**Hand-over after the visit: guided air axis for hired packing lines**

The customer hires out carton-packing lines to warehouses for peak seasons. The lines are moved often, run by strangers and serviced between hires. They need a rodless air cylinder with a guided table, so that one unit both moves and carries the load.

- **Rating:** 40 mm bore, 400 mm stroke, up to 8 bar, 12 bar proof. 528 N of useful push at 6 bar.
- **Load:** 84 kg on the table, table upward, at low speed. Up to 1,000 mm/s with light cartons. Cartons overhang one side: allow 20 N·m across the table.
- **End of stroke:** at 6 bar it must stop 84 kg from 200 mm/s, and 3 kg from 1,000 mm/s, without outside help.
- **Stiffness:** it is held at its two ends only. The guideway may sag 0.5 mm with the full load at mid-stroke.
- **Room and mass:** 820 x 130 x 95 mm and 11 kg at most, since one fitter changes it.
- **Machine frame:** M10 screws from below, on 722 x 72 mm.
- **Tooling plate:** M6 screws, on 100 x 80 mm.
- **Air:** G 1/4 ports to ISO 228, with sealing faces to ISO 16030. Either end may be boxed in, so both lines must be connectable at either end.
- **Position:** their magnetic switches slide into a groove with a 5 mm mouth, 7 mm wide inside, and must reach the whole stroke.
- **Surroundings:** indoors, paper dust, up to 50 °C.
- **Upkeep:** depot staff must be able to take up guide wear with hexagon keys, with the unit still on the machine.
- **Volume and price:** 2,000 a year. They will pay about €450 each.

Valves and the stop circuit stay with the machine. How we make it, and who supplies us, is open.

## Design

Heights are from the mounting face unless stated otherwise.

**1. What the table asks of the cylinder**

- Thrust is 1,257 mm² x 0.6 MPa = 754 N at 6 bar, and 1,005 N at 8 bar. The 528 N asked for leaves 30% for friction.
- The payload weighs 84 x 9.81 = 824 N. It sits on a beam held only at its ends, 722 mm apart.
- The 20 N·m across the table can lift one side when the load is light, so the guide must hold down as well as up.

**2. One extruded beam as barrel and guide**

A closed barrel with a magnetic coupling needs no slit, but it needs separate guides. Two 25 mm steel rods, 650 mm long, would share 824 N and sag 412 x 650³ / (48 x 205,000 x 19,175) = 0.6 mm. That is too much, and they add 5 kg. Ground rails with ball carriages would be stiff, but they add two rails, four carriages and machined seats to a €450 product.

I choose a slit barrel whose outside is the guideway. One 6063-T6 extrusion gives the bore, slit, ways, switch grooves and two air passages. Counting only its two flanks, 20 x 43.5 mm each less the air passages, I = 272,000 mm⁴. The sag is 824 x 722³ / (48 x 69,000 x 272,000) = 0.34 mm.

Pressure tries to open this C-shaped section. The wall under the bore is 15.5 mm thick and sees about 24 MPa at 8 bar: 32 N/mm on a 27.75 mm lever, plus direct tension.

The length follows from 400 mm of stroke, a 226 mm piston assembly and two 12 mm head bosses: 650 mm.

**3. Closing a slit that something must pass through**

The slit is 7 mm wide and the moving neck 5.5 mm. A thin steel strip inside would be simple. Bridging 7 mm at 0.8 MPa, a 0.15 mm strip would see 6 x 4.9 / 0.15² = 1,300 MPa. At 0.3 mm that falls to 330 MPa, but each pass round a 60 mm radius then costs 480 MPa.

So the inner seal is a polyurethane profile. Solid teeth reach 1.25 mm under a step on each side of the slit, and barbs hold it up when there is no pressure. Outside, a stainless band of 16 x 0.15 mm keeps dust out. It bends to about 240 MPa at 60 mm radius. Between the piston seals the belt dips 17 mm and the band rises 14 mm, which lets the neck through.

**4. Pushing the table without loading the neck**

A yoke bolted rigidly to the table would take payload and guide wear into the neck. Instead a C45 steel coupler lies in a notch of the yoke and in a pocket of the table. It has 0.05 mm of play at each end along the stroke and 1.5 mm of room above. That room equals a bearing strip's thickness, so the worn table doesn't come down on it.

- At 1,005 N the 22 x 7 mm notch face carries 6.5 MPa. The table takes the same push on two faces of 4.2 x 9.1 mm, at 13 MPa.
- The push acts 30.5 mm above the bore's axis and tilts the piston assembly with 31 N·m. The outer lands of two acetal wear rings, 186 mm apart, take this as 165 N each.
- Each 6061 piston is held in the yoke by a 5 mm spring pin.

**5. A guide that can be tightened on the machine**

Four acetal strips run on the anodised tube: two on top of the ways, and two under 45° faces that hold the table down. Full load plus 20 N·m puts 412 + 231 = 643 N on one top strip, or about 0.36 MPa.

One lower strip sits on an arm that rocks about a bead. Two M5 set screws in the table's side set the play, and a spring behind a third screw follows wear with about 22 N. Shims would cost less, but the table would have to come off.

**6. Heads that carry, feed and stop**

The heads take the frame's M10 screws and the ports. They are A356 gravity die castings. Milling 4,000 blocks a year from solid would waste metal and time, and pressure dies for two different heads would have only 2,000 of each to pay for them.

Two 7 mm passages in the tube take each air line to the other head, so moving plugs changes the connection end. From a side port the narrowest gallery on that route is 6 mm, where air moves 44 times as fast as the piston. Behind one end port of the left head it is 5 mm.

A rubber bumper with 3 mm of travel would turn 2.3 J into a mean of 770 N on top of the thrust, and a higher peak. An air cushion has 24 mm. With about 1.6 kg of moving parts, 3 kg at 1 m/s brings 2.3 J and the driving air adds 754 x 0.024 = 18 J. Over 24 mm and 1,103 mm² the mean cushion pressure is 7.7 bar. A needle in each head sets the bleed.

**7. Dust, switches and lines**

Rubber scrapers close both table ends. A 4 x 12 mm magnet in each skirt works switches in the tube's side grooves. The cylinder itself has no cables or hoses; the machine's two air lines stay still.

**Making, at 2,000 a year**

- Extruded: tube, table, yoke and arm, in constant sections with the pockets and switch openings milled. Belt, band backing and bearing strips are cut from profile.
- Gravity die cast and milled: heads, with drafted pockets.
- Injection moulded: ABS port covers, glass-filled PBT end covers, and acetal wear rings, band guides and belt separators.
- Compression moulded nitrile: piston seals, cushion seals and scrapers.
- Turned: pistons, brass spigots, needles, stoppers, spacers and roller.
- Laser cut: head plates and belt clamps. The coupler is milled, the dust band is cut from slit strip, and the backup spring is coiled from wire.
- Bought: screws, pins, O-rings, plugs, retaining rings and magnets.

**Assembly**

1. Fit seals and wear rings to the pistons, separators to the yoke, then pin the pistons in.
2. Fit strips, arm, adjusting screws, band guides and magnets to the table, and close its left end.
3. Draw the belt through the yoke. Add the coupler with its roller, the band, and then the table.
4. Slide this carriage into the tube. Fit the spring and its screw, then the right end cover.
5. Build the heads aside and fit each over its dowel with four M5 screws.
6. Fit belt clamps and head plates, tension both strips and snap on the port covers.
7. Set play and cushions, and test for leaks.

For service, play is set from the port side. The strips' clamp screws are reached through holes in the port covers.

**Check against the brief**

- Bore and stroke: met, 40 and 400 mm.
- 528 N useful push: to be tested; 754 N before friction.
- 84 kg and 20 N·m: 0.36 MPa on a strip at 200 mm/s makes 0.07 MPa·m/s. The acetal's life at that is still to be worked out; wear and tilt to be tested.
- 1,000 mm/s: to be tested, above all when fed from the far end.
- Stopping at the ends: to be tested. The estimate is 3 J at 6 bar, against 2.3 J needed for 3 kg and 1.7 J for 84 kg. The 7.7 bar above is only a mean: the peak, which must stay under 12 bar, has to be worked out before release.
- Sag: 0.34 mm for the tube, of 0.5 mm allowed; the head joints are to be tested.
- 8 bar, and 12 bar proof: to be tested, with the belt warm.
- Size: met, 740 x 118 x 84 mm within 820 x 130 x 95 mm.
- Mass: met, 10.1 kg against 11 kg.
- Frame and tooling interfaces: met, M10 on 722 x 72 mm and M6 on 100 x 80 mm.
- Ports: met, with sealing faces 17 mm across at the sides and 18 mm at the ends, where 17 mm is the least, for fittings up to 18.5 mm across at the sealing face; wider ones would touch the port cover.
- Air at either end: met, by moving plugs.
- Switches: the groove's size is met, 5 mm at the mouth and 7 mm inside, and it runs past both ends of the magnets' travel. The heads partly cover its ends, so with a plain groove a switch too wide for the 5 mm mouth would have to go in before a head is fitted. The mouth of each groove is therefore milled out to 8 mm near the right end of the tube, which lets in a switch 7 mm wide and up to 40 mm long. These openings start 55 mm beyond the magnets' reach, clear of where switches are set. Switching is to be tested.
- Dust and 50 °C: to be tested. The belt is fitted with 0.5% stretch to stay tight when warm.
- Wear taken up in place: met, with a 2.5 mm hexagon key on three M5 screws in the table's side.
- €450: not costed, which must be done before release. The guide on the tube, the extrusions, the cast heads and the plain strips serve it.

Weak spots:

- There is no brake, so a vertical load would fall when air is lost. The brief asks only for the table upward, with the stroke level; a unit mounted with its stroke vertical would need a brake.
- Full load and full speed can't be combined. Faster heavy loads need outside shock absorbers, for which the table has steel stoppers.
- The belt gives a little in the slit under pressure. A thick 3.55 mm O-ring on each head boss has to follow it. Whether it does is for the leak test to show; if not, the ring or its groove must change.

design.py (build123d, millimetres) builds the pieces and their assembly, and ends with product, the parts list, where each made piece names the folder of its shop programs. Its other words: bodies: what moves as one, the first standing still; joins: how the copies of a body hold; joints: a tree, each at 0 in the pose drawn; holds_by: the pair that keeps a setting, or hand, or load; stops: copies that meet at the end of a range; order: each copy with the way it comes from, and how far; show: about six seconds of the product at work; bends: pressed aside as the other moves; in_place: wound, tied or threaded where it sits; carries: the load of its use; yearly: how many are made in a year; spec: the ratings, loads, sizes and flows of such a product; drives: what moves each axis; tools: tool points with their payload. Part 1 of 2:

FILE: design.py
"""Rodless air cylinder with a plain-bearing guide: 40 mm bore, 400 mm stroke."""

from collections import namedtuple
from math import cos, dist, pi, radians, sin, sqrt, tan

from build123d import *


# ---- Main sizes ----
BORE, STROKE, LENGTH = 40, 400, 740
RATED_BAR, PAYLOAD_KG = 8, 84
AXIS_Z = 36
HEAD_L = 45
TUBE_END = LENGTH / 2 - HEAD_L
TABLE_X = -38  # where the table stands, from mid-stroke
POINT = 0.3  # length of a 118 degree drill point, in diameters
LEAD = 0.3  # lead-in chamfer of small seats
DIAGONAL = sqrt(0.5)

Thread = namedtuple("Thread", "d pitch drill")
M2, M3, M4, M5, M6 = Thread(2, 0.4, 1.6), Thread(3, 0.5, 2.5), Thread(4, 0.7, 3.3), Thread(5, 0.8, 4.2), Thread(6, 1, 5)
M8_FINE, M10 = Thread(8, 1, 7), Thread(10, 1.5, 8.5)
# ISO 228 G 1/4 and G 1/8. The ports are those of ISO 16030: a fitting's ring seals on the faced boss, 17 and 13 across at least.
G_QUARTER, G_EIGHTH = Thread(13.157, 1.337, 11.8), Thread(9.728, 0.907, 8.8)

# A hole from its mouth along a direction; kind: drill (pointed), flat (counterbore), ream, tap or lead (a 45 degree lead-in).
Bore = namedtuple("Bore", "name at along d depth kind thread", defaults=("drill", None))
PLUS_X, MINUS_X, PLUS_Y, MINUS_Y, UP, DOWN = (1, 0, 0), (-1, 0, 0), (0, 1, 0), (0, -1, 0), (0, 0, 1), (0, 0, -1)

# ---- Tube ----
TUBE_FOOT, TUBE_HALF, STEP_Z = 0.5, 48, 32
WAY_IN, WAY_OUT, WAY_TOP, WAY_LIP = 35, 51, 65, 62
UNDERCUT, TROUGH = 9.2, 13.1  # length of the 45 degree guide face, and width of the trough square to it
RIDGE_HALF, RIDGE_TOP = 17.5, 61
SWITCH_GROOVE = [(WAY_OUT, 38), (49, 38), (49, 37), (43.5, 37), (43.5, 44), (49, 44), (49, 43), (WAY_OUT, 43)]
# Near the right end an 8 mm cutter opens each groove's mouth, so that a switch as wide as the groove goes in with the heads fitted
SWITCH_MOUTH_X, SWITCH_MOUTH_Z, SWITCH_MOUTH_L, SWITCH_MOUTH_W, SWITCH_MOUTH_FLOOR = 285, 40.5, 40, 8, 48.5
SUPPORT_GROOVE = [(TUBE_HALF, 8.5), (40, 8.5), (40, 17.5, 2), (45, 17.5, 2), (45, 14.5), (TUBE_HALF, 14.5)]
FOOT_CHANNEL = [(9, TUBE_FOOT), (11, 2.5), (31, 2.5), (33, TUBE_FOOT)]
SLIT_HALF, SLIT_FOOT, SLIT_TOP = 3.5, 21.2, 23.05
SEAT_EDGE, SEAT_ANGLE, SEAT_IN = 7.3, 34, 5  # the lip seat leaves the bore at y = SEAT_EDGE and rises inward to SEAT_IN
SEAT_FOOT = sqrt((BORE / 2) ** 2 - SEAT_EDGE**2)
TOOTH_STEP, ENTRY_R = SEAT_IN - 0.1, 0.4  # the flat step beside the slit carries the belt's teeth against the pressure
LATCH_Z, LATCH_RAMP = 22.6, 0.45  # the slit's flank ends in a 45 degree ledge that the belt's barbs hook over
RECESS_WALL, GROOVE_FLOOR, RECESS_EDGE = 8.2, 22.7, 0.2  # the band's recess


def lip_seat(y, into=0):
    """The point (y, height over the axis) of the lip seat, or so far into it."""
    return y, SEAT_FOOT + (SEAT_EDGE - y) * tan(radians(SEAT_ANGLE)) + into


# Lip seat, tooth step, rounded entry, flank, ledge, backing groove and band recess, as (y, height over the axis, radius)
SLIT = [(*lip_seat(SEAT_EDGE + 1), 0), (*lip_seat(SEAT_IN), 0.3), (TOOTH_STEP, SLIT_FOOT, 0.2), (SLIT_HALF, SLIT_FOOT, ENTRY_R), (SLIT_HALF, LATCH_Z),
        (SLIT_HALF + LATCH_RAMP, SLIT_TOP), (5.2, SLIT_TOP), (5.6, GROOVE_FLOOR, 0.2), (8.45, GROOVE_FLOOR, 0.2), (RECESS_WALL, 24.2, 0),
        (RECESS_WALL, RIDGE_TOP - AXIS_Z - RECESS_EDGE, 0), (RECESS_WALL + 1, RIDGE_TOP - AXIS_Z - RECESS_EDGE + 1, 0)]
PASSAGE_D, PASSAGE_Y, PASSAGE_Z = 7, 27, 19
HEAD_SCREWS = [(y, z) for y in (-16.5, 16.5) for z in (9, 54.5)]
BORE_LEAD, WAY_LEAD = 1, 0.5  # lead-ins for the seals and for the bearing strips
# An ISO 2338 dowel clocks each head about its boss: pressed into the tube, a slip fit in the head
DOWEL_Y, DOWEL_Z, DOWEL_D, DOWEL_L, DOWEL_OUT, DOWEL_PRESS, SLIP = 30, 7, 4, 12, 5, 0.01, 0.03

# ---- Sealing belt and dust band ----
Arch = namedtuple("Arch", "z rise angle")  # a strip's level, and how far and how steeply the yoke lifts it
TOE_R, FLANK = 60, 1  # radius at the foot of an arch, and the straight above it
BAND_W, BAND_TOP, BAND_GRIP = 16, 60.5, 12
BAND_T, BAND_EDGE = 0.15, 0.07  # slit strip with rounded edges; it bends to 240 MPa at TOE_R
BACKING_L = 2 * TUBE_END - 2  # it stops short of the heads
# A leg that hooks into the groove beside the slit, as (y, depth under the band, radius)
BACKING = [(5.7, 0, 0), (BAND_W / 2, 0, 0), (8.6, 1.5, 0.3), (6.2, 1.5, 0.3)]
BELT_GRIP, BELT_STRETCH = 43, 0.005  # clamped this taut, the belt stays tight 35 K above the room
BAND_ARCH, BELT_ARCH = Arch(BAND_TOP - BAND_T / 2, 14, 20.5), Arch(AXIS_Z + BORE / 2, -17, 20)
# Shore 55 D. The lips feather out where their seats meet the bore, so that the seals run on a closed circle, and the barbs
# reach BARB past the slit's flanks. Lips, beads and barbs are drawn into the faces that they spring against
BELT_WEB, FEATHER, BEAD, BARB, RIB_OUT, RIB_IN, RIB_TOP = 22.1, 0.05, 0.1, 0.35, 3.4, 2.9, 23.35
TOOTH_PLAY, RIB_FOOT = 0.15, 21.6  # beside each tooth, and the floor of the groove that lets a rib spring
# Lip, bead, solid tooth, barbed rib and crowned web, as (y, height over the axis)
BELT = [lip_seat(SEAT_EDGE), lip_seat(SEAT_EDGE, FEATHER), lip_seat(5.9, FEATHER), lip_seat(5.6, BEAD), lip_seat(5.3, -BEAD),
        lip_seat(SEAT_IN - TOOTH_PLAY, -TOOTH_PLAY), (TOOTH_STEP - TOOTH_PLAY, SLIT_FOOT - 0.05), (RIB_OUT, SLIT_FOOT - 0.05), (RIB_OUT, LATCH_Z - 0.15),
        (SLIT_HALF + BARB, LATCH_Z + BARB - 0.05), (SLIT_HALF + BARB, LATCH_Z + BARB + 0.05), (RIB_OUT, RIB_TOP), (RIB_IN + 0.1, RIB_TOP),
        (RIB_IN, RIB_FOOT + 0.1), (2.8, RIB_FOOT), (2.5, RIB_FOOT), (2.2, BELT_WEB)]

# ---- Head covers: x from the tube's end outward ----
HEAD_HALF, HEAD_TOP, HEAD_END, HEAD_DRAFT = 45.7, 62.7, 43.8, 1  # under the port cover
PAD_Y, PAD_X, PAD_DRAFT = 46.5, 44.8, 10  # faces of the port bosses
PORT_PAD_D, SMALL_PAD_D, NEEDLE_PAD_D, PAD_NECK = 18.4, 15, 12.6, 7.5
SNAP_RAMP, SNAP_RISE = 0.8, 0.65  # ramps on the side bosses, outside their sealing faces, lift the port cover's walls as it slides on
PORT_X, UPPER_Z, LOWER_Z = 22.5, 45, PASSAGE_Z
END_PORTS = [(0, AXIS_Z), (-21, 27)]
PORT_THREAD, PORT_DEPTH, SMALL_THREAD, SMALL_DEPTH = 11.6, 14, 10.6, 12.5
MOUNT_X, MOUNT_Y, MOUNT_SEAT_D, MOUNT_SEAT_Z = 36, 36, 14, 53.5  # for ISO 4762 M8 from above, or M10 from below
BOSS_D, BOSS_L = 39.9, 12
# A ring groove in the boss's face, open to both sides, keeps the bleed free and feeds a piston that lies on the boss
AIR_WAY_R, AIR_WAY_W, AIR_WAY_DEPTH = 12.25, 9.525, 1  # a 3/8 inch cutter's width
GASKET_X, GASKET_GROOVE_D, GASKET_GROOVE_W = -6.5, 34.8, 4.8  # O-ring 34.5 x 3.55: its thick cord follows the belt where it gives in the slit
PASSAGE_SEAT_D, PASSAGE_SEAT = 12.2, 1.5  # O-ring 8 x 2
SCREW_SEAT_X = 36
CROSSOVER_Y, CROSSOVER_Z = -24, 28  # links the left head's second end port to the upper gallery
# Pockets that lighten the casting, as (across, z, width, height, depth)
END_CORINGS = [(15.5, 27.5, 11, 21, 30), (0, 14, 16, 18, 13)]
INNER_CORINGS = [(0, 8, 20, 7, 14)]
NEAR_CORINGS = [(7.5, 49, 9, 14, 18), (7.5, 13.5, 8, 18, 12)]
FAR_CORINGS = [(16, 19.5, 24, 30, 11), (8, 47.5, 9, 17, 20)]
CHANNEL_HALF, CHANNEL_Z, LAND_HALF, LAND_Z, BED_FROM = 8.6, 54.4, 2.5, 56, -3.2  # the belt's bed
CLAMP_T, CLAMP_FROM, SADDLE_TO, SADDLE_HALF, CLAMP_TO, CLAMP_HALF = 0.91, 0.2, 14, 11, 40, 2.3
JOGGLE_X, JOGGLE_ANGLE, JOGGLE_R, CLAMP_SQUEEZE = 17, 20, 4, 0.1
CLAMP_Z = AXIS_Z + BELT_WEB - CLAMP_SQUEEZE + CLAMP_T  # top of the clamp's tongue
PLATE_Z = BAND_TOP - BAND_T - CLAMP_T
PLATE_T, PLATE_HALF, PLATE_FROM, PLATE_TO = 3.04, 30, 0.5, 34
TONGUE_HALF, TONGUE_TO, PLATE_ROOF, PLATE_PLAY = 8, 39, 60.6, 0.5
PLATE_SCREWS = [(x, y) for x in (6, 29) for y in (-23, 23)]
BAND_SCREWS, CLAMP_SCREWS = [(4.5, -5), (4.5, 5)], [(25, 0), (35, 0)]
BAND_SCREW_L, CLAMP_SCREW_L = 2.5, 3
SADDLE_ROOM, SADDLE_ROOM_HALF, SADDLE_ROOM_R = 21, SADDLE_HALF + 0.3, 3.3  # the pocket under the head plate
COVER_HALF, COVER_TOP, COVER_FOOT, COVER_RIM, COVER_WALL, COVER_DRAFT = 47.2, 64.3, 2, 0.3, 1.2, 0.5
COVER_EDGE, WINDOW_PLAY, KEY_HOLE_D = 1.4, 0.4, 3

# ---- Cushions ----
NEEDLE_X, NEEDLE_Z = 8.5, 32
NEEDLE_MOUTH_D, NEEDLE_MOUTH, NEEDLE_BORE_D, NEEDLE_BORE = 10, 1.5, 9, 15  # depths from the boss's face
NEEDLE_THREAD, NEEDLE_ROOM, SEAT_D, GLAND_LEAD = 31, 37, 4, 0.25
NEEDLE_OPEN, NEEDLE_TURNS = 1, 3  # turns from shut: as set, and at the retaining ring
NEEDLE_SUNK = NEEDLE_MOUTH + (NEEDLE_TURNS - NEEDLE_OPEN) * M8_FINE.pitch
SEAT_DEPTH = NEEDLE_ROOM + POINT * (M8_FINE.drill - SEAT_D)
NEEDLE_SEAT = SEAT_DEPTH - NEEDLE_SUNK - NEEDLE_OPEN * M8_FINE.pitch  # from the needle's face to where its cone seats
NEEDLE_HEAD_D, NEEDLE_HEAD, NEEDLE_SCREW, STEM_D, TIP_D, CONE = 8.9, 7.5, 23, 5, 2.5, 0.25
NEEDLE_L = NEEDLE_SEAT + (SEAT_D - TIP_D) / 2 / CONE
NEEDLE_GROOVE_AT, NEEDLE_GROOVE_W, NEEDLE_GROOVE_D = 4.5, 2, 6.6  # O-ring 6.5 x 1.5
RELIEF_AT, RELIEF_W = 9.25, 2.5  # the thread's run-out, as deep as the O-ring's groove
SLOT_W, SLOT_DEPTH = 1.191, 1.5  # a 3/64 inch cutter's width
BLEED_Y, BLEED_D = -12, 2.5
SPIGOT_D, SPIGOT_L, SPIGOT_NOSE, SPIGOT_BORE, SPIGOT_SEAT_D, SPIGOT_SEAT, SPIGOT_PRESS = 14, 31, 4, 8, 12, 11, 0.04

# ---- Table: x from its middle ----
TABLE_L, TABLE_HALF, TABLE_TOP, SKIRT_IN, SKIRT_FOOT = 162, 59, 84, 52.5, 46
END_COVER_T, END_COVER_HALF, END_COVER_TOP, END_COVER_WALL, END_COVER_GAP = 6, 52, 83.5, 2, 1
TABLE_END = TABLE_L / 2 - END_COVER_T
TOP_CHANNEL = [(25, TABLE_TOP), (23.5, TABLE_TOP - 0.6), (10.5, TABLE_TOP - 0.6), (9, TABLE_TOP)]
TABLE_HOLES = [(x, y) for x in (-50, 50) for y in (-40, 40)]  # M6 on 100 x 80
TABLE_GAP = 1.5  # to the tube
ADJUST_X, SPRING_X, ADJUST_Z = (-61, 61), 0, 71.5  # the outer screws set the play, and the middle one seats the backup spring
ADJUST_L, ADJUST_THREAD = 25, 10  # the screws' length, and how much of it is in thread
COVER_SCREW_Y, STOPPER_Y, COVER_SCREW_Z = 40, 11, 76
SKIRT_HOLE_Y, SKIRT_HOLE_Z, SKIRT_HOLE_DEPTH = 55.5, 74, 16
SKIRT_GROOVE_Y, SKIRT_GROOVE_Z, SKIRT_GROOVE_D, SKIRT_GROOVE_MOUTH = 55.75, 48.6, 3.3, 2
# An axially magnetised N35 rod is glued into a pocket under each skirt, in the line of its groove
MAGNET_Z, MAGNET_D, MAGNET_L, MAGNET_PLAY = 48.3, 4, 12, 0.1
MAGNET_POCKET_R = MAGNET_D / 2 + MAGNET_PLAY
STRIP_T, STRIP_PLAY, STRIP_LEAD = 1.5, 0.05, 0.7
STRIP_BACK = STRIP_T + STRIP_PLAY
TOP_STRIP, TOP_KEY = (37, 49.5), 46  # across the way
SLOPE_STRIP, SLOPE_KEY = (0.5, 7.7), 3.8  # down the 45 degree face
KEY_NECK, KEY_W, KEY_H, KEY_PLAY = 2.4, 3.6, 1.4, 0.15
PIVOT_Y, PIVOT_Z, PIVOT_D, SOCKET_D, SOCKET_LEAD = -26, 63, 6, 6.3, 0.6  # the adjusting arm's bead and its socket
ARM_IN, ARM_OUT, ARM_HEEL, ARM_TOP, ARM_L = -25.5, -32, -27.5, 75.2, 149.6
ARM_SLOT_IN, ARM_SLOT_OUT, ARM_SLOT_TOP = -24, -34, 76.2
# The spring goes in through its screw's hole once the table is on the tube
SPRING_D, SPRING_WIRE, SPRING_FREE, SPRING_POCKET_D, SPRING_POCKET, SPRING_SCREW_L = 3.8, 0.7, 12.5, 4.5, 5, 20
SPRING_FITTED = SPRING_POCKET + ADJUST_L - SPRING_SCREW_L
RECESS_HALF, RECESS_R, RECESS_GAP = 13, 4.763, 2.5  # room for the band's arch
TUNNEL_HALF, TUNNEL_Z = 10, 64.5  # carries that room on to the table's ends
GUIDE_X, GUIDE_W, GUIDE_GAP = (62, TABLE_END - 0.3), 14, 0.1  # the shoes that lay the band back into its recess
GUIDE_PEGS, PEG_D, PEG_L, PEG_PRESS = [(69, -4), (69, 4)], 4, 4, 0.1
POCKET_HALF, POCKET_R = 21, 3.3  # the coupler's pocket
SPACER_D, SPACER_BORE, SPACER_L, SCREW_WELL_D = 6, 4.2, 3.5, 8.6
STOPPER_D, STOPPER_L, STOPPER_FLANGE_D, STOPPER_FLANGE = 9, 6.4, 11, 2
SCRAPER_T, SCRAPER_SQUEEZE, SCRAPER_TOP, SCRAPER_FOOT, SCRAPER_LIP, SCRAPER_RELIEF = 1.5, 0.2, 68.8, 49.5, 0.9, 0.2
SCRAPER_WIPE = 0.15  # the lip is moulded so far into tube and band
SCRAPER_PINS, SCRAPER_PIN_D = [(-31, 55), (31, 55)], 2.5

# ---- Piston assembly, x from its middle and z from the axis ----
PISTON_FACE = TUBE_END - BOSS_L - STROKE / 2
PISTON_D, PISTON_BACK, SHANK_D, SHANK_END = 39, 98, 25.9, 18
FLAT_Z, FLAT_END, FLAT_R = -11.5, 82, 8.5  # the flat under the shank that keys the wear ring
SEAL_GROOVE, SEAL_GROOVE_D = (101.5, 108.5), 30
CUSHION_GROOVE, CUSHION_GROOVE_D, CUSHION_MOUTH_D, CUSHION_HOLE_D, CUSHION_HOLE = (106, 111), 20, 17.5, 15, 33
CUSHION_LIP = 4
YOKE_END, YOKE_D, YOKE_BORE, NECK_HALF, YOKE_HALF = 50, 37, 26, 2.75, 11
YOKE_UNDER, YOKE_TOP, NOTCH_Z, YOKE_LEAD = 25.6, 34, 27, 0.6
YOKE_RAMP = [(30, 31.5), (YOKE_END, 27.5)]
PIN_X, PIN_D, PIN_L = 42, 5, 35
KEYHOLE_X, KEYHOLE_Z, KEYHOLE_PLAY = 46.5, 22, 0.1
KEYHOLE_D, KEYHOLE_NECK = 3.969, 2.381  # 5/32 and 3/32 inch cutters
ROLLER_D, ROLLER_W, ROLLER_BORE, ROLLER_PIN_D, ROLLER_PIN_L = 13.5, 10, 3.175, 3, 30  # the bore is reamed 1/8 inch
ROLLER_Z = BAND_TOP - BAND_T + BAND_ARCH.rise - ROLLER_D / 2 - AXIS_Z
ROLLER_WELL_L, ROLLER_WELL_Z = 12.7, ROLLER_Z - ROLLER_D / 2 - 1  # the roller dips into the floor of the yoke's notch; a 1/2 inch cutter's width
COUPLER_L, COUPLER_R, COUPLER_PLAY, COUPLER_SIDE = 28, 3.5, 0.05, 0.3
COUPLER_TOP = ROLLER_Z + 1.5 * ROLLER_PIN_D  # the pin's edge distance
COUPLER_FLOAT = STRIP_T  # the table can sink by a bearing strip's whole thickness before it would rest on the coupler
COUPLER_W, POCKET_TOP = 2 * (POCKET_HALF - COUPLER_SIDE), AXIS_Z + COUPLER_TOP + COUPLER_FLOAT
COUPLER_RIDGE, COUPLER_STEP_R = 6, 5  # beyond this x its middle steps down to the yoke's top, clear of the band's backing
WINDOW_L, WINDOW_W, WINDOW_R = 18.5, 10.4, 2.5
RING_D, RING_WAIST_D, RING_LAND, RING_WALL, TROUGH_HALF = 39.8, 31, 10, 2.2, SEAT_EDGE + 0.5
RING_MIDDLE = (YOKE_END + PISTON_BACK) / 2
RING_SPLIT = 1.5  # a gap along the ramp takes up the ring's growth when it is warm
RAMP_CORING = [(RING_MIDDLE + 1, 12.8, 13), (86, 16, 13.4), (PISTON_BACK, 16.2, 13.8)]  # x, height, width
SEPARATOR_L, SEPARATOR_W, CHEEK_W, SHOE_W, STRIP_GAP = 6, 4, 6.4, 9, 0.2


# ---- Helpers ----
def both_sides(half):
    """A half outline followed by its mirror image."""
    return [*half, *[(-p[0], *p[1:]) for p in reversed(half)]]


def outline(points, radius=0):
    """A polygon whose corners are rounded by radius, or by a point's third number."""
    radii = [p[2] if len(p) > 2 else radius for p in points]
    with BuildSketch(mode=Mode.PRIVATE) as sketch:
        Polygon(*[p[:2] for p in points], align=None)
        for r in sorted(set(radii) - {0}):
            corners = [p[:2] for p, its in zip(points, radii) if its == r]
            fillet([v for v in sketch.vertices() if any(dist((v.X, v.Y), c) < 1e-6 for c in corners)], r)
    return sketch.sketch


def turned(points, radius=0):
    """A half section of (radius, z), ready to revolve about z."""
    return Plane.XZ * outline(points, radius)


def trough(down, off):
    """The point (y, z) that lies so far down the 45 degree guide face, and so far off it."""
    return WAY_IN + (down - off) * DIAGONAL, WAY_LIP - (down + off) * DIAGONAL


def way(across, off):
    """The point (y, z) that lies so far above the top of a way."""
    return across, WAY_TOP + off


def flat(across, off):
    """Such a point in a bearing strip's own frame."""
    return across, off


def near(points):
    return [(-p[0], *p[1:]) for p in points]


def dovetail(face, at, play=0):
    """The four corners of a bearing strip's key, or with play of its groove."""
    neck, wide, top = KEY_NECK / 2 + play, KEY_W / 2 + play, STRIP_BACK + KEY_H + play
    return [face(at - neck, STRIP_BACK), face(at - wide, top), face(at + wide, top), face(at + neck, STRIP_BACK)]


def crown_radius(arch):
    a = radians(arch.angle)
    return (abs(arch.rise) - FLANK * sin(a)) / (1 - cos(a)) - TOE_R


def crown_z(arch, x, inside=0):
    """Height at x of the arc that lies so far inside a strip's crown."""
    r, sense = crown_radius(arch), arch.rise / abs(arch.rise)
    return arch.z + arch.rise - sense * (r - sqrt((r - inside) ** 2 - x**2))


def toe_x(arch):
    """Where a strip leaves its level."""
    a = radians(arch.angle)
    return (crown_radius(arch) + TOE_R) * sin(a) + FLANK * cos(a)


def toe_z(arch, x):
    """Height at x of the toe of a strip that rises."""
    return arch.z + TOE_R - sqrt(TOE_R**2 - (toe_x(arch) - x) ** 2)


def strip_path(arch, start, end):
    """A strip's line from x = start to end, arched about x = 0."""
    a, sense = radians(arch.angle), arch.rise / abs(arch.rise)
    crown_x = crown_radius(arch) * sin(a)
    knee_x, knee_z = crown_x + FLANK * cos(a), arch.z + sense * TOE_R * (1 - cos(a))
    toe, shoulder_z = toe_x(arch), crown_z(arch, crown_x)
    with BuildLine(Plane.XZ, mode=Mode.PRIVATE) as path:
        Line((start, arch.z), (-toe, arch.z))
        TangentArc((-toe, arch.z), (-knee_x, knee_z), tangent=(1, 0))
        Line((-knee_x, knee_z), (-crown_x, shoulder_z))
        ThreePointArc((-crown_x, shoulder_z), (0, arch.z + arch.rise), (crown_x, shoulder_z))
        Line((crown_x, shoulder_z), (knee_x, knee_z))
        TangentArc((knee_x, knee_z), (toe, arch.z), tangent=(cos(a), -sense * sin(a)))
        Line((toe, arch.z), (end, arch.z))
    return path.wire()


def tapped(name, at, along, thread, length, depth):
    return [Bore(name, at, along, thread.drill, depth), Bore(name, at, along, thread.d, length, "tap", thread)]


def reamed(name, at, along, d, length, run_out=1):
    """A dowel's hole with its lead-in."""
    return [Bore(name, at, along, round(d - 0.2, 1), length + run_out), Bore(name, at, along, d, length, "ream"), Bore(name, at, along, d, LEAD, "lead")]


def cutters(bores):
    """The room that each hole takes."""
    rooms = []
    for b in bores:
        mouth, tip = b.d / 2 + b.depth * (b.kind == "lead"), b.depth + POINT * b.d * (b.kind == "drill")
        wall = [(mouth, 0), (0, mouth)] if b.kind == "lead" else [(mouth, 0), (mouth, b.depth), (0, tip)]
        with BuildPart(mode=Mode.PRIVATE) as room:
            revolve(turned([(0, 0), *wall]), Axis.Z)
        rooms.append(Plane(b.at, z_dir=b.along) * room.part)
    return rooms


# ---- Tube and strips ----
def tube_top():
    """Way, trough and ridge on the far side."""
    return [(WAY_OUT, WAY_TOP, 1.5), (WAY_IN, WAY_TOP, 1.5), (*trough(0, 0), 1), (*trough(UNDERCUT, 0), 1.5), (*trough(UNDERCUT, TROUGH), 1.5),
            (RIDGE_HALF, RIDGE_TOP, 3)]


def tube_section():
    side = [*FOOT_CHANNEL, (TUBE_HALF, TUBE_FOOT, 1), *SUPPORT_GROOVE, (TUBE_HALF, STEP_Z), (WAY_OUT, STEP_Z), *SWITCH_GROOVE]
    with BuildSketch(mode=Mode.PRIVATE) as section:
        add(outline(both_sides(side + tube_top()), 0.4))
        with Locations((0, AXIS_Z)):
            Circle(BORE / 2, mode=Mode.SUBTRACT)
            add(outline(both_sides(SLIT), 0.4), mode=Mode.SUBTRACT)
        with Locations((-PASSAGE_Y, PASSAGE_Z), (PASSAGE_Y, PASSAGE_Z)):
            Circle(PASSAGE_D / 2, mode=Mode.SUBTRACT)
    return section.sketch


def tube_bores():
    screws = [b for s in (1, -1) for y, z in HEAD_SCREWS for b in tapped("head screw", (s * TUBE_END, y, z), (-s, 0, 0), M5, 16, 19)]
    dowels = [b for s in (1, -1) for b in reamed("dowel", (s * TUBE_END, DOWEL_Y, DOWEL_Z), (-s, 0, 0), DOWEL_D - DOWEL_PRESS, DOWEL_L - DOWEL_OUT, 0)]
    return screws + dowels + [Bore("bore", (s * TUBE_END, 0, AXIS_Z), (-s, 0, 0), BORE, BORE_LEAD, "lead") for s in (1, -1)]


def make_tube():
    with BuildPart() as tube:
        extrude(Plane.YZ.offset(-TUBE_END) * tube_section(), 2 * TUBE_END)
        with BuildSketch(Plane.XZ), Locations((-TUBE_END, WAY_TOP), (TUBE_END, WAY_TOP)):
            RegularPolygon(WAY_LEAD, 4)
        extrude(amount=TABLE_HALF, both=True, mode=Mode.SUBTRACT)
        add(cutters(tube_bores()), mode=Mode.SUBTRACT)
        for side in (1, -1):
            with BuildSketch(Plane.XZ.offset(side * SWITCH_MOUTH_FLOOR)), Locations((SWITCH_MOUTH_X, SWITCH_MOUTH_Z)):
                SlotCenterToCenter(SWITCH_MOUTH_L, SWITCH_MOUTH_W)
            extrude(amount=side * 5, mode=Mode.SUBTRACT)
    return tube.part


def cut_length(arch, grip, stretch=0):
    """Length of a strip that, so stretched, passes the yoke and reaches so far into each head."""
    return round(strip_path(arch, -TUBE_END - grip, TUBE_END + grip).length / (1 + stretch))


def belt_section():
    with BuildSketch(mode=Mode.PRIVATE) as section:
        with BuildLine():
            back = Polyline(*[(y, AXIS_Z + h) for y, h in both_sides(BELT)])
            ThreePointArc(back @ 1, (0, BELT_ARCH.z), back @ 0)
        make_face()
    return section.sketch


def make_sealing_belt():
    # Drawn straight, as extruded; fitted, it dips through the yoke along BELT_ARCH wherever the table stands
    with BuildPart() as belt:
        extrude(Plane.YZ * belt_section(), cut_length(BELT_ARCH, BELT_GRIP, BELT_STRETCH) / 2, both=True)
    return belt.part


def make_dust_band():
    # Drawn flat, as cut; fitted, it springs over the roller along BAND_ARCH wherever the table stands
    with BuildPart() as band:
        with BuildSketch(Plane.YZ), Locations((0, BAND_ARCH.z)):
            RectangleRounded(BAND_W, BAND_T, BAND_EDGE)
        extrude(amount=cut_length(BAND_ARCH, BAND_GRIP) / 2, both=True)
    return band.part


def backing_section():
    return outline([(y, BAND_TOP - BAND_T - depth, r) for y, depth, r in BACKING])


def make_band_backing():
    with BuildPart() as backing:
        extrude(Plane.YZ * backing_section(), BACKING_L / 2, both=True)
    return backing.part


# ---- Heads ----
def near_pads(hand, grow=0):
    """Bosses of the two side ports and the needle, as (x, z). A neck joins the needle to the port of its own chamber."""
    own = UPPER_Z if hand > 0 else LOWER_Z
    with BuildSketch(mode=Mode.PRIVATE) as pads:
        with Locations((PORT_X, UPPER_Z), (PORT_X, LOWER_Z)):
            Circle(PORT_PAD_D / 2 + grow)
        SlotCenterPoint(((PORT_X + NEEDLE_X) / 2, (own + NEEDLE_Z) / 2), (PORT_X, own), PAD_NECK + 2 * grow)
        SlotCenterPoint((0, NEEDLE_Z), (NEEDLE_X, NEEDLE_Z), NEEDLE_PAD_D + 2 * grow)
    return pads.sketch


def far_pad(grow=0):
    with BuildSketch(mode=Mode.PRIVATE) as pad, Locations((PORT_X, UPPER_Z)):
        Circle(SMALL_PAD_D / 2 + grow)
    return pad.sketch


def corings(mouth, pockets, inward):
    """Drafted pockets with rounded floors, sunk from a plane; inward is 1 along its normal, or -1."""
    rooms = []
    for across, z, width, height, depth in pockets:
        with BuildPart(mode=Mode.PRIVATE) as room:
            with BuildSketch(mouth.offset(-2 * inward)), Locations((across, z)):
                RectangleRounded(width, height, 3)
            extrude(amount=inward * (depth + 2), taper=2)
            fillet(room.faces().sort_by(Axis(mouth.origin, mouth.z_dir * inward))[-1].edges(), 1.5)
        rooms.append(room.part)
    return rooms


def head_casting(hand, stock=0):
    """A head's block, bosses and corings along +x, with stock on the faces that are machined."""
    lean = stock * tan(radians(HEAD_DRAFT))
    with BuildPart(mode=Mode.PRIVATE) as head:
        face = outline(both_sides([(HEAD_HALF + lean, -5), (HEAD_HALF + lean, HEAD_TOP + lean, 2.5)]))
        extrude(Plane.YZ.offset(-stock) * face, HEAD_END + stock, taper=HEAD_DRAFT)
        extrude(Plane.XZ.offset(PAD_Y + stock) * near_pads(hand), -4)
        extrude(Plane.XZ.offset(-PAD_Y - stock) * far_pad(), 4)
        for side, tip in ((-1, PORT_X + PORT_PAD_D / 2), (1, PORT_X + SMALL_PAD_D / 2)):
            ramp = [(0.1, -SNAP_RISE), (0.1, 2 * SNAP_RISE), (0.1 - 3 * SNAP_RAMP, 2 * SNAP_RISE)]
            extrude(outline([(tip + x, side * (PAD_Y + y)) for x, y in ramp]), HEAD_TOP, dir=UP, mode=Mode.SUBTRACT)
        split(bisect_by=Plane.YZ.offset(-stock))
        split(bisect_by=Plane.XY.offset(-stock))
        with BuildSketch(Plane.YZ.offset(HEAD_END)), Locations(*END_PORTS):
            Circle(PORT_PAD_D / 2)
        extrude(amount=PAD_X - HEAD_END + stock, taper=PAD_DRAFT)
        add(corings(Plane.YZ.offset(HEAD_END), END_CORINGS, -1) + corings(Plane.YZ, INNER_CORINGS, 1)
            + corings(Plane.XZ.offset(HEAD_HALF), NEAR_CORINGS, -1) + corings(Plane.XZ.offset(-HEAD_HALF), FAR_CORINGS, 1), mode=Mode.SUBTRACT)
    return head.part


def plate_seat():
    half, end = PLATE_HALF + PLATE_PLAY, PLATE_TO + PLATE_PLAY
    return outline([(-1, -half), (end, -half, 5), (end, half, 5), (-1, half)])


def head_body(hand):
    """A head along +x, milled but not drilled."""
    groove = GASKET_X - GASKET_GROOVE_W / 2, GASKET_X + GASKET_GROOVE_W / 2
    boss = [(0, 0), (0, BOSS_D / 2), (groove[1], BOSS_D / 2), (groove[1], GASKET_GROOVE_D / 2), (groove[0], GASKET_GROOVE_D / 2),
            (groove[0], BOSS_D / 2), (1 - BOSS_L, BOSS_D / 2), (-BOSS_L, BOSS_D / 2 - 1), (-BOSS_L, 0)]
    with BuildPart(mode=Mode.PRIVATE) as head:
        add(head_casting(hand))
        extrude(Plane.XY.offset(PLATE_Z) * plate_seat(), 5, mode=Mode.SUBTRACT)
        with Locations((0, 0, LAND_Z)):  # the belt's bed
            Box(HEAD_L, 2 * CHANNEL_HALF, 10, align=(Align.MIN, Align.CENTER, Align.MIN), mode=Mode.SUBTRACT)
        revolve(Plane.XY.offset(AXIS_Z) * outline(boss), Axis((0, 0, AXIS_Z), PLUS_X))
        with BuildSketch(Plane.YZ.offset(-BOSS_L)), Locations((0, AXIS_Z)):
            Circle(AIR_WAY_R + AIR_WAY_W / 2)
            Rectangle(BORE, AIR_WAY_W)
            Circle(AIR_WAY_R - AIR_WAY_W / 2, mode=Mode.SUBTRACT)
        extrude(amount=AIR_WAY_DEPTH, mode=Mode.SUBTRACT)
        with BuildSketch(Plane.XY.offset(CHANNEL_Z)), Locations(*[(HEAD_L, s * (CHANNEL_HALF + LAND_HALF) / 2) for s in (1, -1)]):
            SlotOverall(2 * (HEAD_L - BED_FROM), CHANNEL_HALF - LAND_HALF)  # grooves for its lips
        extrude(amount=3, mode=Mode.SUBTRACT)
    return head.part


def bottom_ports(hand):
    return (-PASSAGE_Y, PASSAGE_Y) if hand > 0 else (-PASSAGE_Y, 0, PASSAGE_Y)


def head_bores(hand):
    """All holes of the right (1) or left (-1) head. The upper port and the far passage feed the right chamber,
    the lower port and the near passage the left one. Galleries"""
    upper, lower, far = (PORT_X, -PAD_Y, UPPER_Z), (PORT_X, -PAD_Y, LOWER_Z), (PORT_X, PAD_Y, UPPER_Z)
    needle, spigot = (NEEDLE_X, -PAD_Y, NEEDLE_Z), (-BOSS_L, 0, AXIS_Z)
    bores = [
        *tapped("side port", upper, PLUS_Y, G_QUARTER, PORT_THREAD, PORT_DEPTH),
        *tapped("side port", lower, PLUS_Y, G_QUARTER, PORT_THREAD, PORT_DEPTH),
        *tapped("far port", far, MINUS_Y, G_EIGHTH, SMALL_THREAD, SMALL_DEPTH),
        Bore("upper gallery", far, MINUS_Y, 6, PAD_Y + 2),
        *tapped("needle thread", needle, PLUS_Y, M8_FINE, NEEDLE_THREAD, NEEDLE_ROOM),
        Bore("needle seat", needle, PLUS_Y, SEAT_D, PAD_Y),
        Bore("needle gland", needle, PLUS_Y, NEEDLE_BORE_D - 0.2, NEEDLE_BORE + 0.6),
        Bore("needle gland", needle, PLUS_Y, NEEDLE_BORE_D, NEEDLE_BORE, "ream"),
        Bore("needle gland", (NEEDLE_X, NEEDLE_MOUTH - PAD_Y, NEEDLE_Z), PLUS_Y, NEEDLE_BORE_D, GLAND_LEAD, "lead"),
        Bore("retaining ring seat", needle, PLUS_Y, NEEDLE_MOUTH_D, NEEDLE_MOUTH, "flat"),
        Bore("spigot seat", spigot, PLUS_X, SPIGOT_SEAT_D - 0.2, SPIGOT_SEAT + 1.5),
        Bore("spigot seat", spigot, PLUS_X, SPIGOT_SEAT_D, SPIGOT_SEAT + 0.5, "ream"),
        Bore("spigot seat", spigot, PLUS_X, SPIGOT_SEAT_D, LEAD, "lead"),
        Bore("centre gallery", spigot, PLUS_X, SPIGOT_BORE, BOSS_L + PAD_X - PORT_DEPTH),
        Bore("cushion bleed", (AIR_WAY_DEPTH - BOSS_L, BLEED_Y, NEEDLE_Z), PLUS_X, BLEED_D, BOSS_L - AIR_WAY_DEPTH + NEEDLE_X),
        *reamed("dowel", (0, DOWEL_Y, DOWEL_Z), PLUS_X, DOWEL_D + SLIP, DOWEL_OUT + 1),
    ]
    for y in (-PASSAGE_Y, PASSAGE_Y):
        bores += [Bore("passage", (0, y, PASSAGE_Z), PLUS_X, PASSAGE_D + 0.5, PORT_X),
                  Bore("passage O-ring seat", (0, y, PASSAGE_Z), PLUS_X, PASSAGE_SEAT_D, PASSAGE_SEAT, "flat")]
    for y in bottom_ports(hand):
        rise = {-PASSAGE_Y: LOWER_Z, 0: AXIS_Z, PASSAGE_Y: UPPER_Z}[y]
        bores += [*tapped("bottom port", (PORT_X, y, 0), UP, G_EIGHTH, SMALL_THREAD, SMALL_DEPTH),
                  Bore("bottom O-ring seat", (PORT_X, y, 0), UP, 13.5, 1.1, "flat"), Bore("riser", (PORT_X, y, 0), UP, 6.5, rise + 0.5)]
    for y in (-MOUNT_Y, MOUNT_Y):
        bores += [*tapped("mounting hole", (MOUNT_X, y, 0), UP, M10, 15, HEAD_TOP),
                  Bore("mounting counterbore", (MOUNT_X, y, HEAD_TOP), DOWN, MOUNT_SEAT_D, HEAD_TOP - MOUNT_SEAT_Z, "flat")]
    for y, z in HEAD_SCREWS:
        bores += [Bore("head screw", (HEAD_END, y, z), MINUS_X, 5.5, HEAD_END + 0.3),
                  Bore("head screw counterbore", (HEAD_END, y, z), MINUS_X, 10, HEAD_END - SCREW_SEAT_X, "flat")]
    for x, y in PLATE_SCREWS:
        bores += tapped("plate screw", (x, y, PLATE_Z), DOWN, M3, 6, 7)
    for y, z in END_PORTS:
        bores += tapped("end port", (PAD_X, y, z), MINUS_X, G_QUARTER, PORT_THREAD, 26 if hand > 0 else PORT_DEPTH)
    if hand > 0:  # the deep end ports break into both galleries
        bores += [Bore("upper gallery", upper, PLUS_Y, 9, PAD_Y + 5), Bore("lower gallery", lower, PLUS_Y, 9, PAD_Y - 16)]
    else:
        bores += [Bore("upper gallery", upper, PLUS_Y, 6, PAD_Y + 2), Bore("lower gallery", lower, PLUS_Y, PASSAGE_D, PAD_Y + 2),
                  *tapped("crossover", (PORT_X, CROSSOVER_Y, PLATE_Z), DOWN, M6, 8, PLATE_Z - CROSSOVER_Z),
                  Bore("crossover", (PAD_X, CROSSOVER_Y + 1, CROSSOVER_Z), MINUS_X, 5.2, PAD_X - PORT_X + 1)]  # clear of the port's thread
    return [b._replace(at=(hand * b.at[0], *b.at[1:]), along=(hand * b.along[0], *b.along[1:])) for b in bores]


def make_right_head_cover():
    with BuildPart() as head:
        add(head_body(1))
        add(cutters(head_bores(1)), mode=Mode.SUBTRACT)
    return head.part


def make_left_head_cover():
    with BuildPart() as head:
        mirror(head_body(-1), Plane.YZ)
        add(cutters(head_bores(-1)), mode=Mode.SUBTRACT)
    return head.part


def port_cover_form(inset=0, foot=COVER_FOOT):
    """The port cover's outside, or with inset the room inside it."""
    with BuildPart(mode=Mode.PRIVATE) as form:
        rim = outline(both_sides([(COVER_HALF - inset, foot), (COVER_HALF - inset, COVER_TOP - inset)]))
        extrude(Plane.YZ.offset(COVER_RIM) * rim, HEAD_L - COVER_RIM - inset, taper=COVER_DRAFT)
        fillet([e for e in form.edges() if e.center().X > PORT_X / 2 and e.center().Z > LOWER_Z], COVER_EDGE - inset / 2)
    return form.part


def top_windows():
    with BuildSketch(mode=Mode.PRIVATE) as windows:
        with Locations((MOUNT_X, -MOUNT_Y), (MOUNT_X, MOUNT_Y)):
            Circle(MOUNT_SEAT_D / 2)
        with Locations(*BAND_SCREWS, *CLAMP_SCREWS):
            Circle(KEY_HOLE_D / 2)
    return windows.sketch


def port_cover_shell(hand):
    """A port cover along +x."""
    with BuildPart(mode=Mode.PRIVATE) as cover:
        add(port_cover_form())
        add(port_cover_form(COVER_WALL, 0), mode=Mode.SUBTRACT)
        extrude(Plane.XZ * near_pads(hand, WINDOW_PLAY), TABLE_HALF, mode=Mode.SUBTRACT)
        extrude(Plane.XZ * far_pad(WINDOW_PLAY), -TABLE_HALF, mode=Mode.SUBTRACT)
        extrude(Plane.XY.offset(PLATE_Z) * top_windows(), 10, mode=Mode.SUBTRACT)
        with BuildSketch(Plane.YZ), Locations(*END_PORTS):
            Circle(PORT_PAD_D / 2 + WINDOW_PLAY / 2)
        extrude(amount=HEAD_L, mode=Mode.SUBTRACT)
    return cover.part


def make_right_port_cover():
    with BuildPart() as cover:
        add(port_cover_shell(1))
    return cover.part


def make_left_port_cover():
    with BuildPart() as cover:
        mirror(port_cover_shell(-1), Plane.YZ)
    return cover.part


def head_plate_outline():
    half = [(PLATE_FROM, PLATE_HALF, 2), (PLATE_TO, PLATE_HALF, 5), (PLATE_TO, TONGUE_HALF, 0.5), (TONGUE_TO, TONGUE_HALF, 2)]
    return outline(half + [(x, -y, r) for x, y, r in reversed(half)])


def head_plate_bores():
    bores = [b for x, y in BAND_SCREWS for b in tapped("band screw", (x, y, PLATE_T), DOWN, M2, PLATE_T, PLATE_T + 1)]
    bores += [b for x, y in CLAMP_SCREWS for b in tapped("clamp screw", (x, y, PLATE_T), DOWN, M3, PLATE_T + 1.1, PLATE_T + 1.5)]
    for x, y in PLATE_SCREWS:  # countersunk for ISO 10642 M3
        bores += [Bore("plate screw", (x, y, PLATE_T), DOWN, 3.4, PLATE_T + 0.5), Bore("plate screw", (x, y, PLATE_T), DOWN, 3.4, 1.66, "lead")]
    return bores


def saddle_room():
    half = SADDLE_ROOM_HALF
    return outline([(-1, -half), (SADDLE_ROOM, -half, SADDLE_ROOM_R), (SADDLE_ROOM, half, SADDLE_ROOM_R), (-1, half)])


def make_head_plate():
    with BuildPart() as plate:
        extrude(head_plate_outline(), PLATE_T)
        extrude(saddle_room(), PLATE_ROOF - PLATE_Z, mode=Mode.SUBTRACT)
        add(cutters(head_plate_bores()), mode=Mode.SUBTRACT)
    return plate.part


def belt_clamp_outline(end=CLAMP_TO):
    half = [(CLAMP_FROM, SADDLE_HALF), (SADDLE_TO, SADDLE_HALF), (SADDLE_TO, CLAMP_HALF), (end, CLAMP_HALF)]
    return outline(half + [(x, -y) for x, y in reversed(half)], 1)


def make_belt_clamp():
    """Spring strip: a saddle that bridges the belt's bed and carries the band's end, and a joggled tongue that presses on the belt's web."""
    a, drop = radians(JOGGLE_ANGLE), PLATE_Z + CLAMP_T - CLAMP_Z
    knee, foot, shift = JOGGLE_X, JOGGLE_X + drop / tan(a), CLAMP_T / 2 * tan(a / 2)
    side = outline([(0, PLATE_Z), (knee - shift, PLATE_Z, JOGGLE_R), (foot - shift, CLAMP_Z - CLAMP_T, JOGGLE_R + CLAMP_T), (HEAD_L, CLAMP_Z - CLAMP_T),
                    (HEAD_L, CLAMP_Z), (foot + shift, CLAMP_Z, JOGGLE_R), (knee + shift, PLATE_Z + CLAMP_T, JOGGLE_R + CLAMP_T), (0, PLATE_Z + CLAMP_T)])
    with BuildPart() as clamp:
        extrude(Plane.XZ * side, BAND_W, both=True)
        extrude(belt_clamp_outline(), BAND_TOP + 1, dir=UP, mode=Mode.INTERSECT)
    return clamp.part


def spigot_profile():
    """Outside of the spigot from its nose back, as (radius, z); its shoulder is z = 0."""
    r, seat = SPIGOT_D / 2, (SPIGOT_SEAT_D + SPIGOT_PRESS) / 2
    return [(r - 1.2, SPIGOT_L), (r, SPIGOT_L - SPIGOT_NOSE), (r, 0), (seat, 0), (seat, 1 - SPIGOT_SEAT), (seat - 0.3, -SPIGOT_SEAT)]


def make_cushion_spigot():
    with BuildPart() as spigot:
        revolve(turned([(SPIGOT_BORE / 2, SPIGOT_L), *spigot_profile(), (SPIGOT_BORE / 2, -SPIGOT_SEAT)]), Axis.Z)
    return spigot.part


def needle_profile():
    """Outside of the needle from its tip back, as (radius, z); its slotted face is z = 0."""
    screw, head, stem = M8_FINE.d / 2, NEEDLE_HEAD_D / 2, STEM_D / 2
    return [(TIP_D / 2, NEEDLE_L), (stem, NEEDLE_L - (stem - TIP_D / 2) / CONE), (stem, NEEDLE_SCREW + screw - stem), (screw, NEEDLE_SCREW),
            (screw, NEEDLE_HEAD + head - screw), (head, NEEDLE_HEAD), (head, 0)]


def make_cushion_needle():
    with BuildPart() as needle:
        revolve(turned([(0, NEEDLE_L), *needle_profile(), (0, 0)]), Axis.Z)
        for at, width in ((NEEDLE_GROOVE_AT, NEEDLE_GROOVE_W), (RELIEF_AT, RELIEF_W)):
            with BuildSketch(Plane.XY.offset(at)):
                Circle(NEEDLE_HEAD_D)
                Circle(NEEDLE_GROOVE_D / 2, mode=Mode.SUBTRACT)
            extrude(amount=width / 2, both=True, mode=Mode.SUBTRACT)
        Box(2 * NEEDLE_HEAD_D, SLOT_W, 2 * SLOT_DEPTH, mode=Mode.SUBTRACT)
    return needle.part


# ---- Table and guide ----
def wing_tip():
    """The two lower corners of what reaches into a trough."""
    return [trough(UNDERCUT - TABLE_GAP, TROUGH - TABLE_GAP), trough(UNDERCUT - TABLE_GAP, STRIP_BACK)]


def table_section():
    shoulder, deck = (RIDGE_HALF + 0.6, RIDGE_TOP + TABLE_GAP), WAY_TOP + STRIP_BACK
    side = [*[(*p, 0.2) for p in dovetail(way, TOP_KEY, KEY_PLAY)], (SKIRT_IN, deck), (SKIRT_IN, SKIRT_FOOT), (TABLE_HALF, SKIRT_FOOT),
            (TABLE_HALF, TABLE_TOP, 1.5), *TOP_CHANNEL]
    wing = [shoulder, *wing_tip(), *[(*p, 0.2) for p in dovetail(trough, SLOPE_KEY, KEY_PLAY)[::-1]], trough(0, STRIP_BACK),
            (trough(0, STRIP_BACK)[0], deck)]
    slot = [(ARM_SLOT_OUT, deck), (ARM_SLOT_OUT, ARM_SLOT_TOP, 1), (ARM_SLOT_IN, ARM_SLOT_TOP, 1), (ARM_SLOT_IN, PIVOT_Z, 0), (PIVOT_Y - 0.3, PIVOT_Z, 0),
            (PIVOT_Y - 0.3, sum(shoulder) + PIVOT_Y - 0.3, 0.8), *near([shoulder])]
    tunnel = both_sides([(-TUNNEL_HALF, shoulder[1]), (-TUNNEL_HALF, TUNNEL_Z)])
    with BuildSketch(mode=Mode.PRIVATE) as section:
        add(outline(wing + both_sides(side) + slot + tunnel, 0.4))
        with Locations((PIVOT_Y, PIVOT_Z)):
            Circle(SOCKET_D / 2, mode=Mode.SUBTRACT)
        with Locations((-SKIRT_GROOVE_Y, SKIRT_GROOVE_Z), (SKIRT_GROOVE_Y, SKIRT_GROOVE_Z)):
            Circle(SKIRT_GROOVE_D / 2, mode=Mode.SUBTRACT)
            Rectangle(SKIRT_GROOVE_MOUTH, SKIRT_GROOVE_D, align=(Align.CENTER, Align.MAX), mode=Mode.SUBTRACT)
    return section.sketch


def table_bores():
    bores = [b for x, y in TABLE_HOLES for b in tapped("work mounting", (x, y, TABLE_TOP), DOWN, M6, 13, 14.6)]
    for x in sorted([*ADJUST_X, SPRING_X]):
        mouth, wall = (x, -TABLE_HALF, ADJUST_Z), TABLE_HALF + ARM_SLOT_OUT
        bores += [*tapped("adjusting screw", mouth, PLUS_Y, M5, wall + 2, wall + 4), Bore("adjusting screw", mouth, PLUS_Y, 5.2, wall - ADJUST_THREAD)]
    for s in (1, -1):
        bores.append(Bore("skirt hole", (s * TABLE_L / 2, SKIRT_HOLE_Y, SKIRT_HOLE_Z), (-s, 0, 0), 3.3, SKIRT_HOLE_DEPTH))
        bores.append(Bore("arm socket", (s * TABLE_END, PIVOT_Y, PIVOT_Z), (-s, 0, 0), SOCKET_D, SOCKET_LEAD, "lead"))
        bores += [Bore("band guide peg", (s * x, y, TUNNEL_Z), UP, PEG_D, PEG_L + 1) for x, y in GUIDE_PEGS]
        for y in (-COVER_SCREW_Y, COVER_SCREW_Y):
            bores += tapped("end cover screw", (s * TABLE_END, y, COVER_SCREW_Z), (-s, 0, 0), M4, 8, 9.5)
    return bores


def coupler_pocket():
    with BuildSketch(mode=Mode.PRIVATE) as pocket:
        RectangleRounded(COUPLER_L + 2 * COUPLER_PLAY, 2 * POCKET_HALF, POCKET_R)
    return pocket.sketch


def magnet_pocket(y):
    with BuildSketch(mode=Mode.PRIVATE) as pocket, Locations((0, y)):
        SlotCenterToCenter(MAGNET_L, 2 * MAGNET_POCKET_R)
    return pocket.sketch


def make_table():
    roof, centre = BAND_ARCH.z + BAND_ARCH.rise + RECESS_GAP, BAND_ARCH.z + BAND_ARCH.rise - crown_radius(BAND_ARCH)
    with BuildPart() as table:
        extrude(Plane.YZ.offset(-TABLE_L / 2) * table_section(), TABLE_L)
        with Locations((-TABLE_L / 2, 0, TABLE_TOP), (TABLE_L / 2, 0, TABLE_TOP)):  # the end covers lie between the skirts
            Box(2 * END_COVER_T, 2 * SKIRT_IN, TABLE_TOP, mode=Mode.SUBTRACT)
        recess = outline(both_sides([(RECESS_HALF, RIDGE_TOP - 5), (RECESS_HALF, roof, RECESS_R)]))
        hub = Axis((0, 0, centre), PLUS_Y)
        revolve((Plane.YZ * recess).rotate(hub, -30), hub, 60, mode=Mode.SUBTRACT)
        extrude(Plane.XY.offset(POCKET_TOP) * coupler_pocket(), SKIRT_FOOT - POCKET_TOP, mode=Mode.SUBTRACT)
        for y in (-SKIRT_GROOVE_Y, SKIRT_GROOVE_Y):
            extrude(Plane.XY.offset(SKIRT_FOOT) * magnet_pocket(y), MAGNET_Z + MAGNET_POCKET_R - SKIRT_FOOT, mode=Mode.SUBTRACT)
        add(cutters(table_bores()), mode=Mode.SUBTRACT)
    return table.part


def make_band_guide():
    """Its sole follows the toe of the band's arch; two pegs hold it in the table."""
    sole = [(x, toe_z(BAND_ARCH, x) + BAND_T / 2 + GUIDE_GAP) for x in (GUIDE_X[0], sum(GUIDE_X) / 2, GUIDE_X[1])]
    with BuildPart() as guide:
        with BuildSketch(Plane.XY.offset(TUNNEL_Z)), Locations((sum(GUIDE_X) / 2, 0)):
            RectangleRounded(GUIDE_X[1] - GUIDE_X[0], GUIDE_W, 1)
        extrude(amount=BAND_TOP - TUNNEL_Z, taper=1)
        with BuildSketch(Plane.XZ):
            with BuildLine():
                ThreePointArc(*sole)
                Polyline(sole[-1], (GUIDE_X[1], BAND_TOP - 1), (GUIDE_X[0], BAND_TOP - 1), sole[0])
            make_face()
        extrude(amount=GUIDE_W, both=True, mode=Mode.SUBTRACT)
        fillet(guide.edges().filter_by(Axis.Y).filter_by_position(Axis.Z, BAND_TOP, TUNNEL_Z - 1), 0.6)
        with BuildSketch(Plane.XY.offset(TUNNEL_Z)), Locations(*GUIDE_PEGS):
            Circle((PEG_D + PEG_PRESS) / 2)
        extrude(amount=PEG_L)
        chamfer(guide.edges().group_by(Axis.Z)[-1], 0.4)
        with Locations(*[(x, y, TUNNEL_Z + PEG_L) for x, y in GUIDE_PEGS]):
            Hole(PEG_D / 4, PEG_L + 1)
    return guide.part

def arm_section():
    tip, toe = near(wing_tip())
    points = [(ARM_IN, PIVOT_Z, 0), (ARM_IN, ARM_TOP), (ARM_OUT, ARM_TOP), (ARM_OUT, toe[1] + ARM_OUT - toe[0]), toe, tip,
              (ARM_HEEL, tip[1] + ARM_HEEL - tip[0]), (ARM_HEEL, PIVOT_Z, 0)]
    with BuildSketch(mode=Mode.PRIVATE) as section:
        add(outline(points, 0.6))
        with Locations((PIVOT_Y, PIVOT_Z)):
            Circle(PIVOT_D / 2)
        with Locations(*near([trough(SLOPE_KEY, STRIP_BACK + KEY_H)])):  # for the bearing strip's round key
            Circle(KEY_W / 2 + KEY_PLAY, mode=Mode.SUBTRACT)
    return section.sketch


def arm_bores():
    mouth = (SPRING_X, ARM_OUT, ADJUST_Z)
    return [Bore("spring pocket", mouth, PLUS_Y, SPRING_POCKET_D, depth, kind) for depth, kind in ((SPRING_POCKET, "flat"), (2 * LEAD, "lead"))]


def make_adjusting_arm():
    with BuildPart() as arm:
        extrude(Plane.YZ.offset(-ARM_L / 2) * arm_section(), ARM_L)
        add(cutters(arm_bores()), mode=Mode.SUBTRACT)
    return arm.part


def strip_corners(span):
    """A bearing strip in its own frame: across the face that it runs on, and off it."""
    return [(span[1], STRIP_BACK), (span[1], STRIP_PLAY), (span[0], STRIP_PLAY), (span[0], STRIP_BACK)]


def top_bearing_section():
    return outline(strip_corners(TOP_STRIP) + dovetail(flat, TOP_KEY), 0.2)


def wing_bearing_section():
    return outline(near(strip_corners(SLOPE_STRIP) + dovetail(flat, SLOPE_KEY))[::-1], 0.2)


def arm_bearing_section():
    with BuildSketch(mode=Mode.PRIVATE) as section:
        add(outline(strip_corners(SLOPE_STRIP), 0.2))
        with Locations((SLOPE_KEY, STRIP_BACK + KEY_H)):
            Circle(KEY_W / 2)
    return section.sketch


def bearing_strip(section):
    with BuildPart() as strip:
        extrude(Plane.YZ.offset(-ARM_L / 2) * section, ARM_L, dir=PLUS_X)
        with BuildSketch(Plane.XZ), Locations((-ARM_L / 2, STRIP_PLAY), (ARM_L / 2, STRIP_PLAY)):  # lead-ins of the running face
            RegularPolygon(STRIP_LEAD, 4)
        extrude(amount=TABLE_HALF, both=True, mode=Mode.SUBTRACT)
    return strip.part


def make_top_bearing():
    return bearing_strip(top_bearing_section())


def make_wing_bearing():
    return bearing_strip(wing_bearing_section())


def make_arm_bearing():
    return bearing_strip(arm_bearing_section())


def sleeve(outer, inner, length):
    with BuildPart() as part:
        with BuildSketch():
            Circle(outer / 2)
            Circle(inner / 2, mode=Mode.SUBTRACT)
        extrude(amount=length)
    return part.part


def make_backup_spring():
    return sleeve(SPRING_D, SPRING_D - 2 * SPRING_WIRE, SPRING_FITTED)


def over_tube(gap, half, top, foot):
    """What lies between the skirts up to top, and clears the tube by gap; beside the ways it reaches down to foot."""
    with BuildSketch(mode=Mode.PRIVATE) as tube:
        add(outline(both_sides([(WAY_OUT, 0), *tube_top()])))
        if gap:
            offset(amount=gap)
    with BuildSketch(mode=Mode.PRIVATE) as room:
        add(outline(both_sides([(TUBE_HALF, AXIS_Z), (TUBE_HALF, foot), (half, foot), (half, top, 1)])))
        add(tube.sketch, mode=Mode.SUBTRACT)
    return room.sketch


def end_cover_outline(inset=0):
    gap = END_COVER_GAP + inset
    half = [(RIDGE_HALF + gap * tan(radians(22.5)), RIDGE_TOP + gap, 3 + gap), (*trough(UNDERCUT - gap, TROUGH - gap), 0.5),
            (*trough(UNDERCUT - gap, gap), 0.5), (*trough(-gap * tan(radians(22.5)), gap), 1 + gap), (WAY_IN - gap, WAY_TOP + gap, 1.5 + gap),
            (END_COVER_HALF - inset, WAY_TOP + gap, 0.5), (END_COVER_HALF - inset, END_COVER_TOP - inset, 1)]
    return outline(both_sides(half))


def make_end_cover():
    """x runs outward from the table's end."""
    screws = [(y, COVER_SCREW_Z) for y in (-COVER_SCREW_Y, COVER_SCREW_Y)]
    stoppers = [(y, COVER_SCREW_Z) for y in (-STOPPER_Y, STOPPER_Y)]
    with BuildPart() as cover:
        extrude(Plane.YZ * end_cover_outline(), END_COVER_T, taper=1)
        extrude(Plane.YZ * end_cover_outline(END_COVER_WALL), END_COVER_T - END_COVER_WALL, taper=1, mode=Mode.SUBTRACT)
        with BuildSketch(Plane.YZ.offset(END_COVER_T - END_COVER_WALL)):
            with Locations(*screws):
                Circle(SCREW_WELL_D / 2 + 1.8)
            with Locations(*stoppers):
                Circle(STOPPER_FLANGE_D / 2 + 1.4)
            with Locations(*SCRAPER_PINS):
                Circle(SCRAPER_PIN_D / 2)
        extrude(amount=END_COVER_WALL - END_COVER_T, taper=1)
        with BuildSketch(Plane.YZ):  # rebate for the scraper
            Rectangle(2 * TABLE_HALF, 2 * SCRAPER_TOP + 0.2)
            with Locations(*SCRAPER_PINS):
                Circle(SCRAPER_PIN_D / 2, mode=Mode.SUBTRACT)
        extrude(amount=SCRAPER_T - SCRAPER_SQUEEZE, mode=Mode.SUBTRACT)
        with Locations(Plane.YZ.offset(END_COVER_T)), Locations(*screws):
            CounterBoreHole(SPACER_D / 2 + 0.1, SCREW_WELL_D / 2, END_COVER_T - SPACER_L)
        with Locations(Plane(origin=(0, 0, 0), x_dir=MINUS_Y, z_dir=MINUS_X)), Locations(*stoppers):
            CounterBoreHole(STOPPER_D / 2 + 0.1, STOPPER_FLANGE_D / 2 + 0.15, STOPPER_FLANGE)
    return cover.part


def scraper_outline(gap, top):
    """The scraper seen along the stroke; its middle dips onto the band."""
    with BuildSketch(mode=Mode.PRIVATE) as shape:
        add(over_tube(gap, SKIRT_IN - 0.1, top, SCRAPER_FOOT))
        with Locations((0, BAND_TOP + gap)):
            Rectangle(BAND_W - 0.4, 1, align=(Align.CENTER, Align.MIN))
    return shape.sketch


def scraper_room():
    """What the end cover takes of the scraper's outline."""
    with BuildSketch(mode=Mode.PRIVATE) as room:
        add(end_cover_outline())
        with Locations((0, WAY_TOP + END_COVER_GAP)):
            Rectangle(2 * TABLE_HALF, TABLE_TOP - WAY_TOP, align=(Align.CENTER, Align.MIN))
    return room.sketch


def make_scraper():
    """A flange behind the end cover, a sleeve under its edge, and a wiping lip at the front."""
    with BuildPart() as scraper:
        extrude(Plane.YZ * scraper_outline(SCRAPER_RELIEF, SCRAPER_TOP), END_COVER_T - SCRAPER_LIP)
        extrude(Plane.YZ.offset(END_COVER_T - SCRAPER_LIP) * scraper_outline(-SCRAPER_WIPE, SCRAPER_TOP), SCRAPER_LIP)
        extrude(Plane.YZ.offset(SCRAPER_T) * scraper_room(), END_COVER_T, mode=Mode.SUBTRACT)
        with Locations(Plane.YZ), Locations(*SCRAPER_PINS):
            Hole(SCRAPER_PIN_D / 2)
    return scraper.part


def stopper_profile():
    r, flange = STOPPER_D / 2, STOPPER_FLANGE_D / 2
    return [(r - 0.4, STOPPER_L), (r, STOPPER_L - 0.4), (r, STOPPER_FLANGE), (flange, STOPPER_FLANGE), (flange, 0)]


def make_stopper():
    with BuildPart() as stopper:
        revolve(turned([(0, STOPPER_L), *stopper_profile(), (0, 0)]), Axis.Z)
    return stopper.part


def make_spacer():
    return sleeve(SPACER_D, SPACER_BORE, SPACER_L)
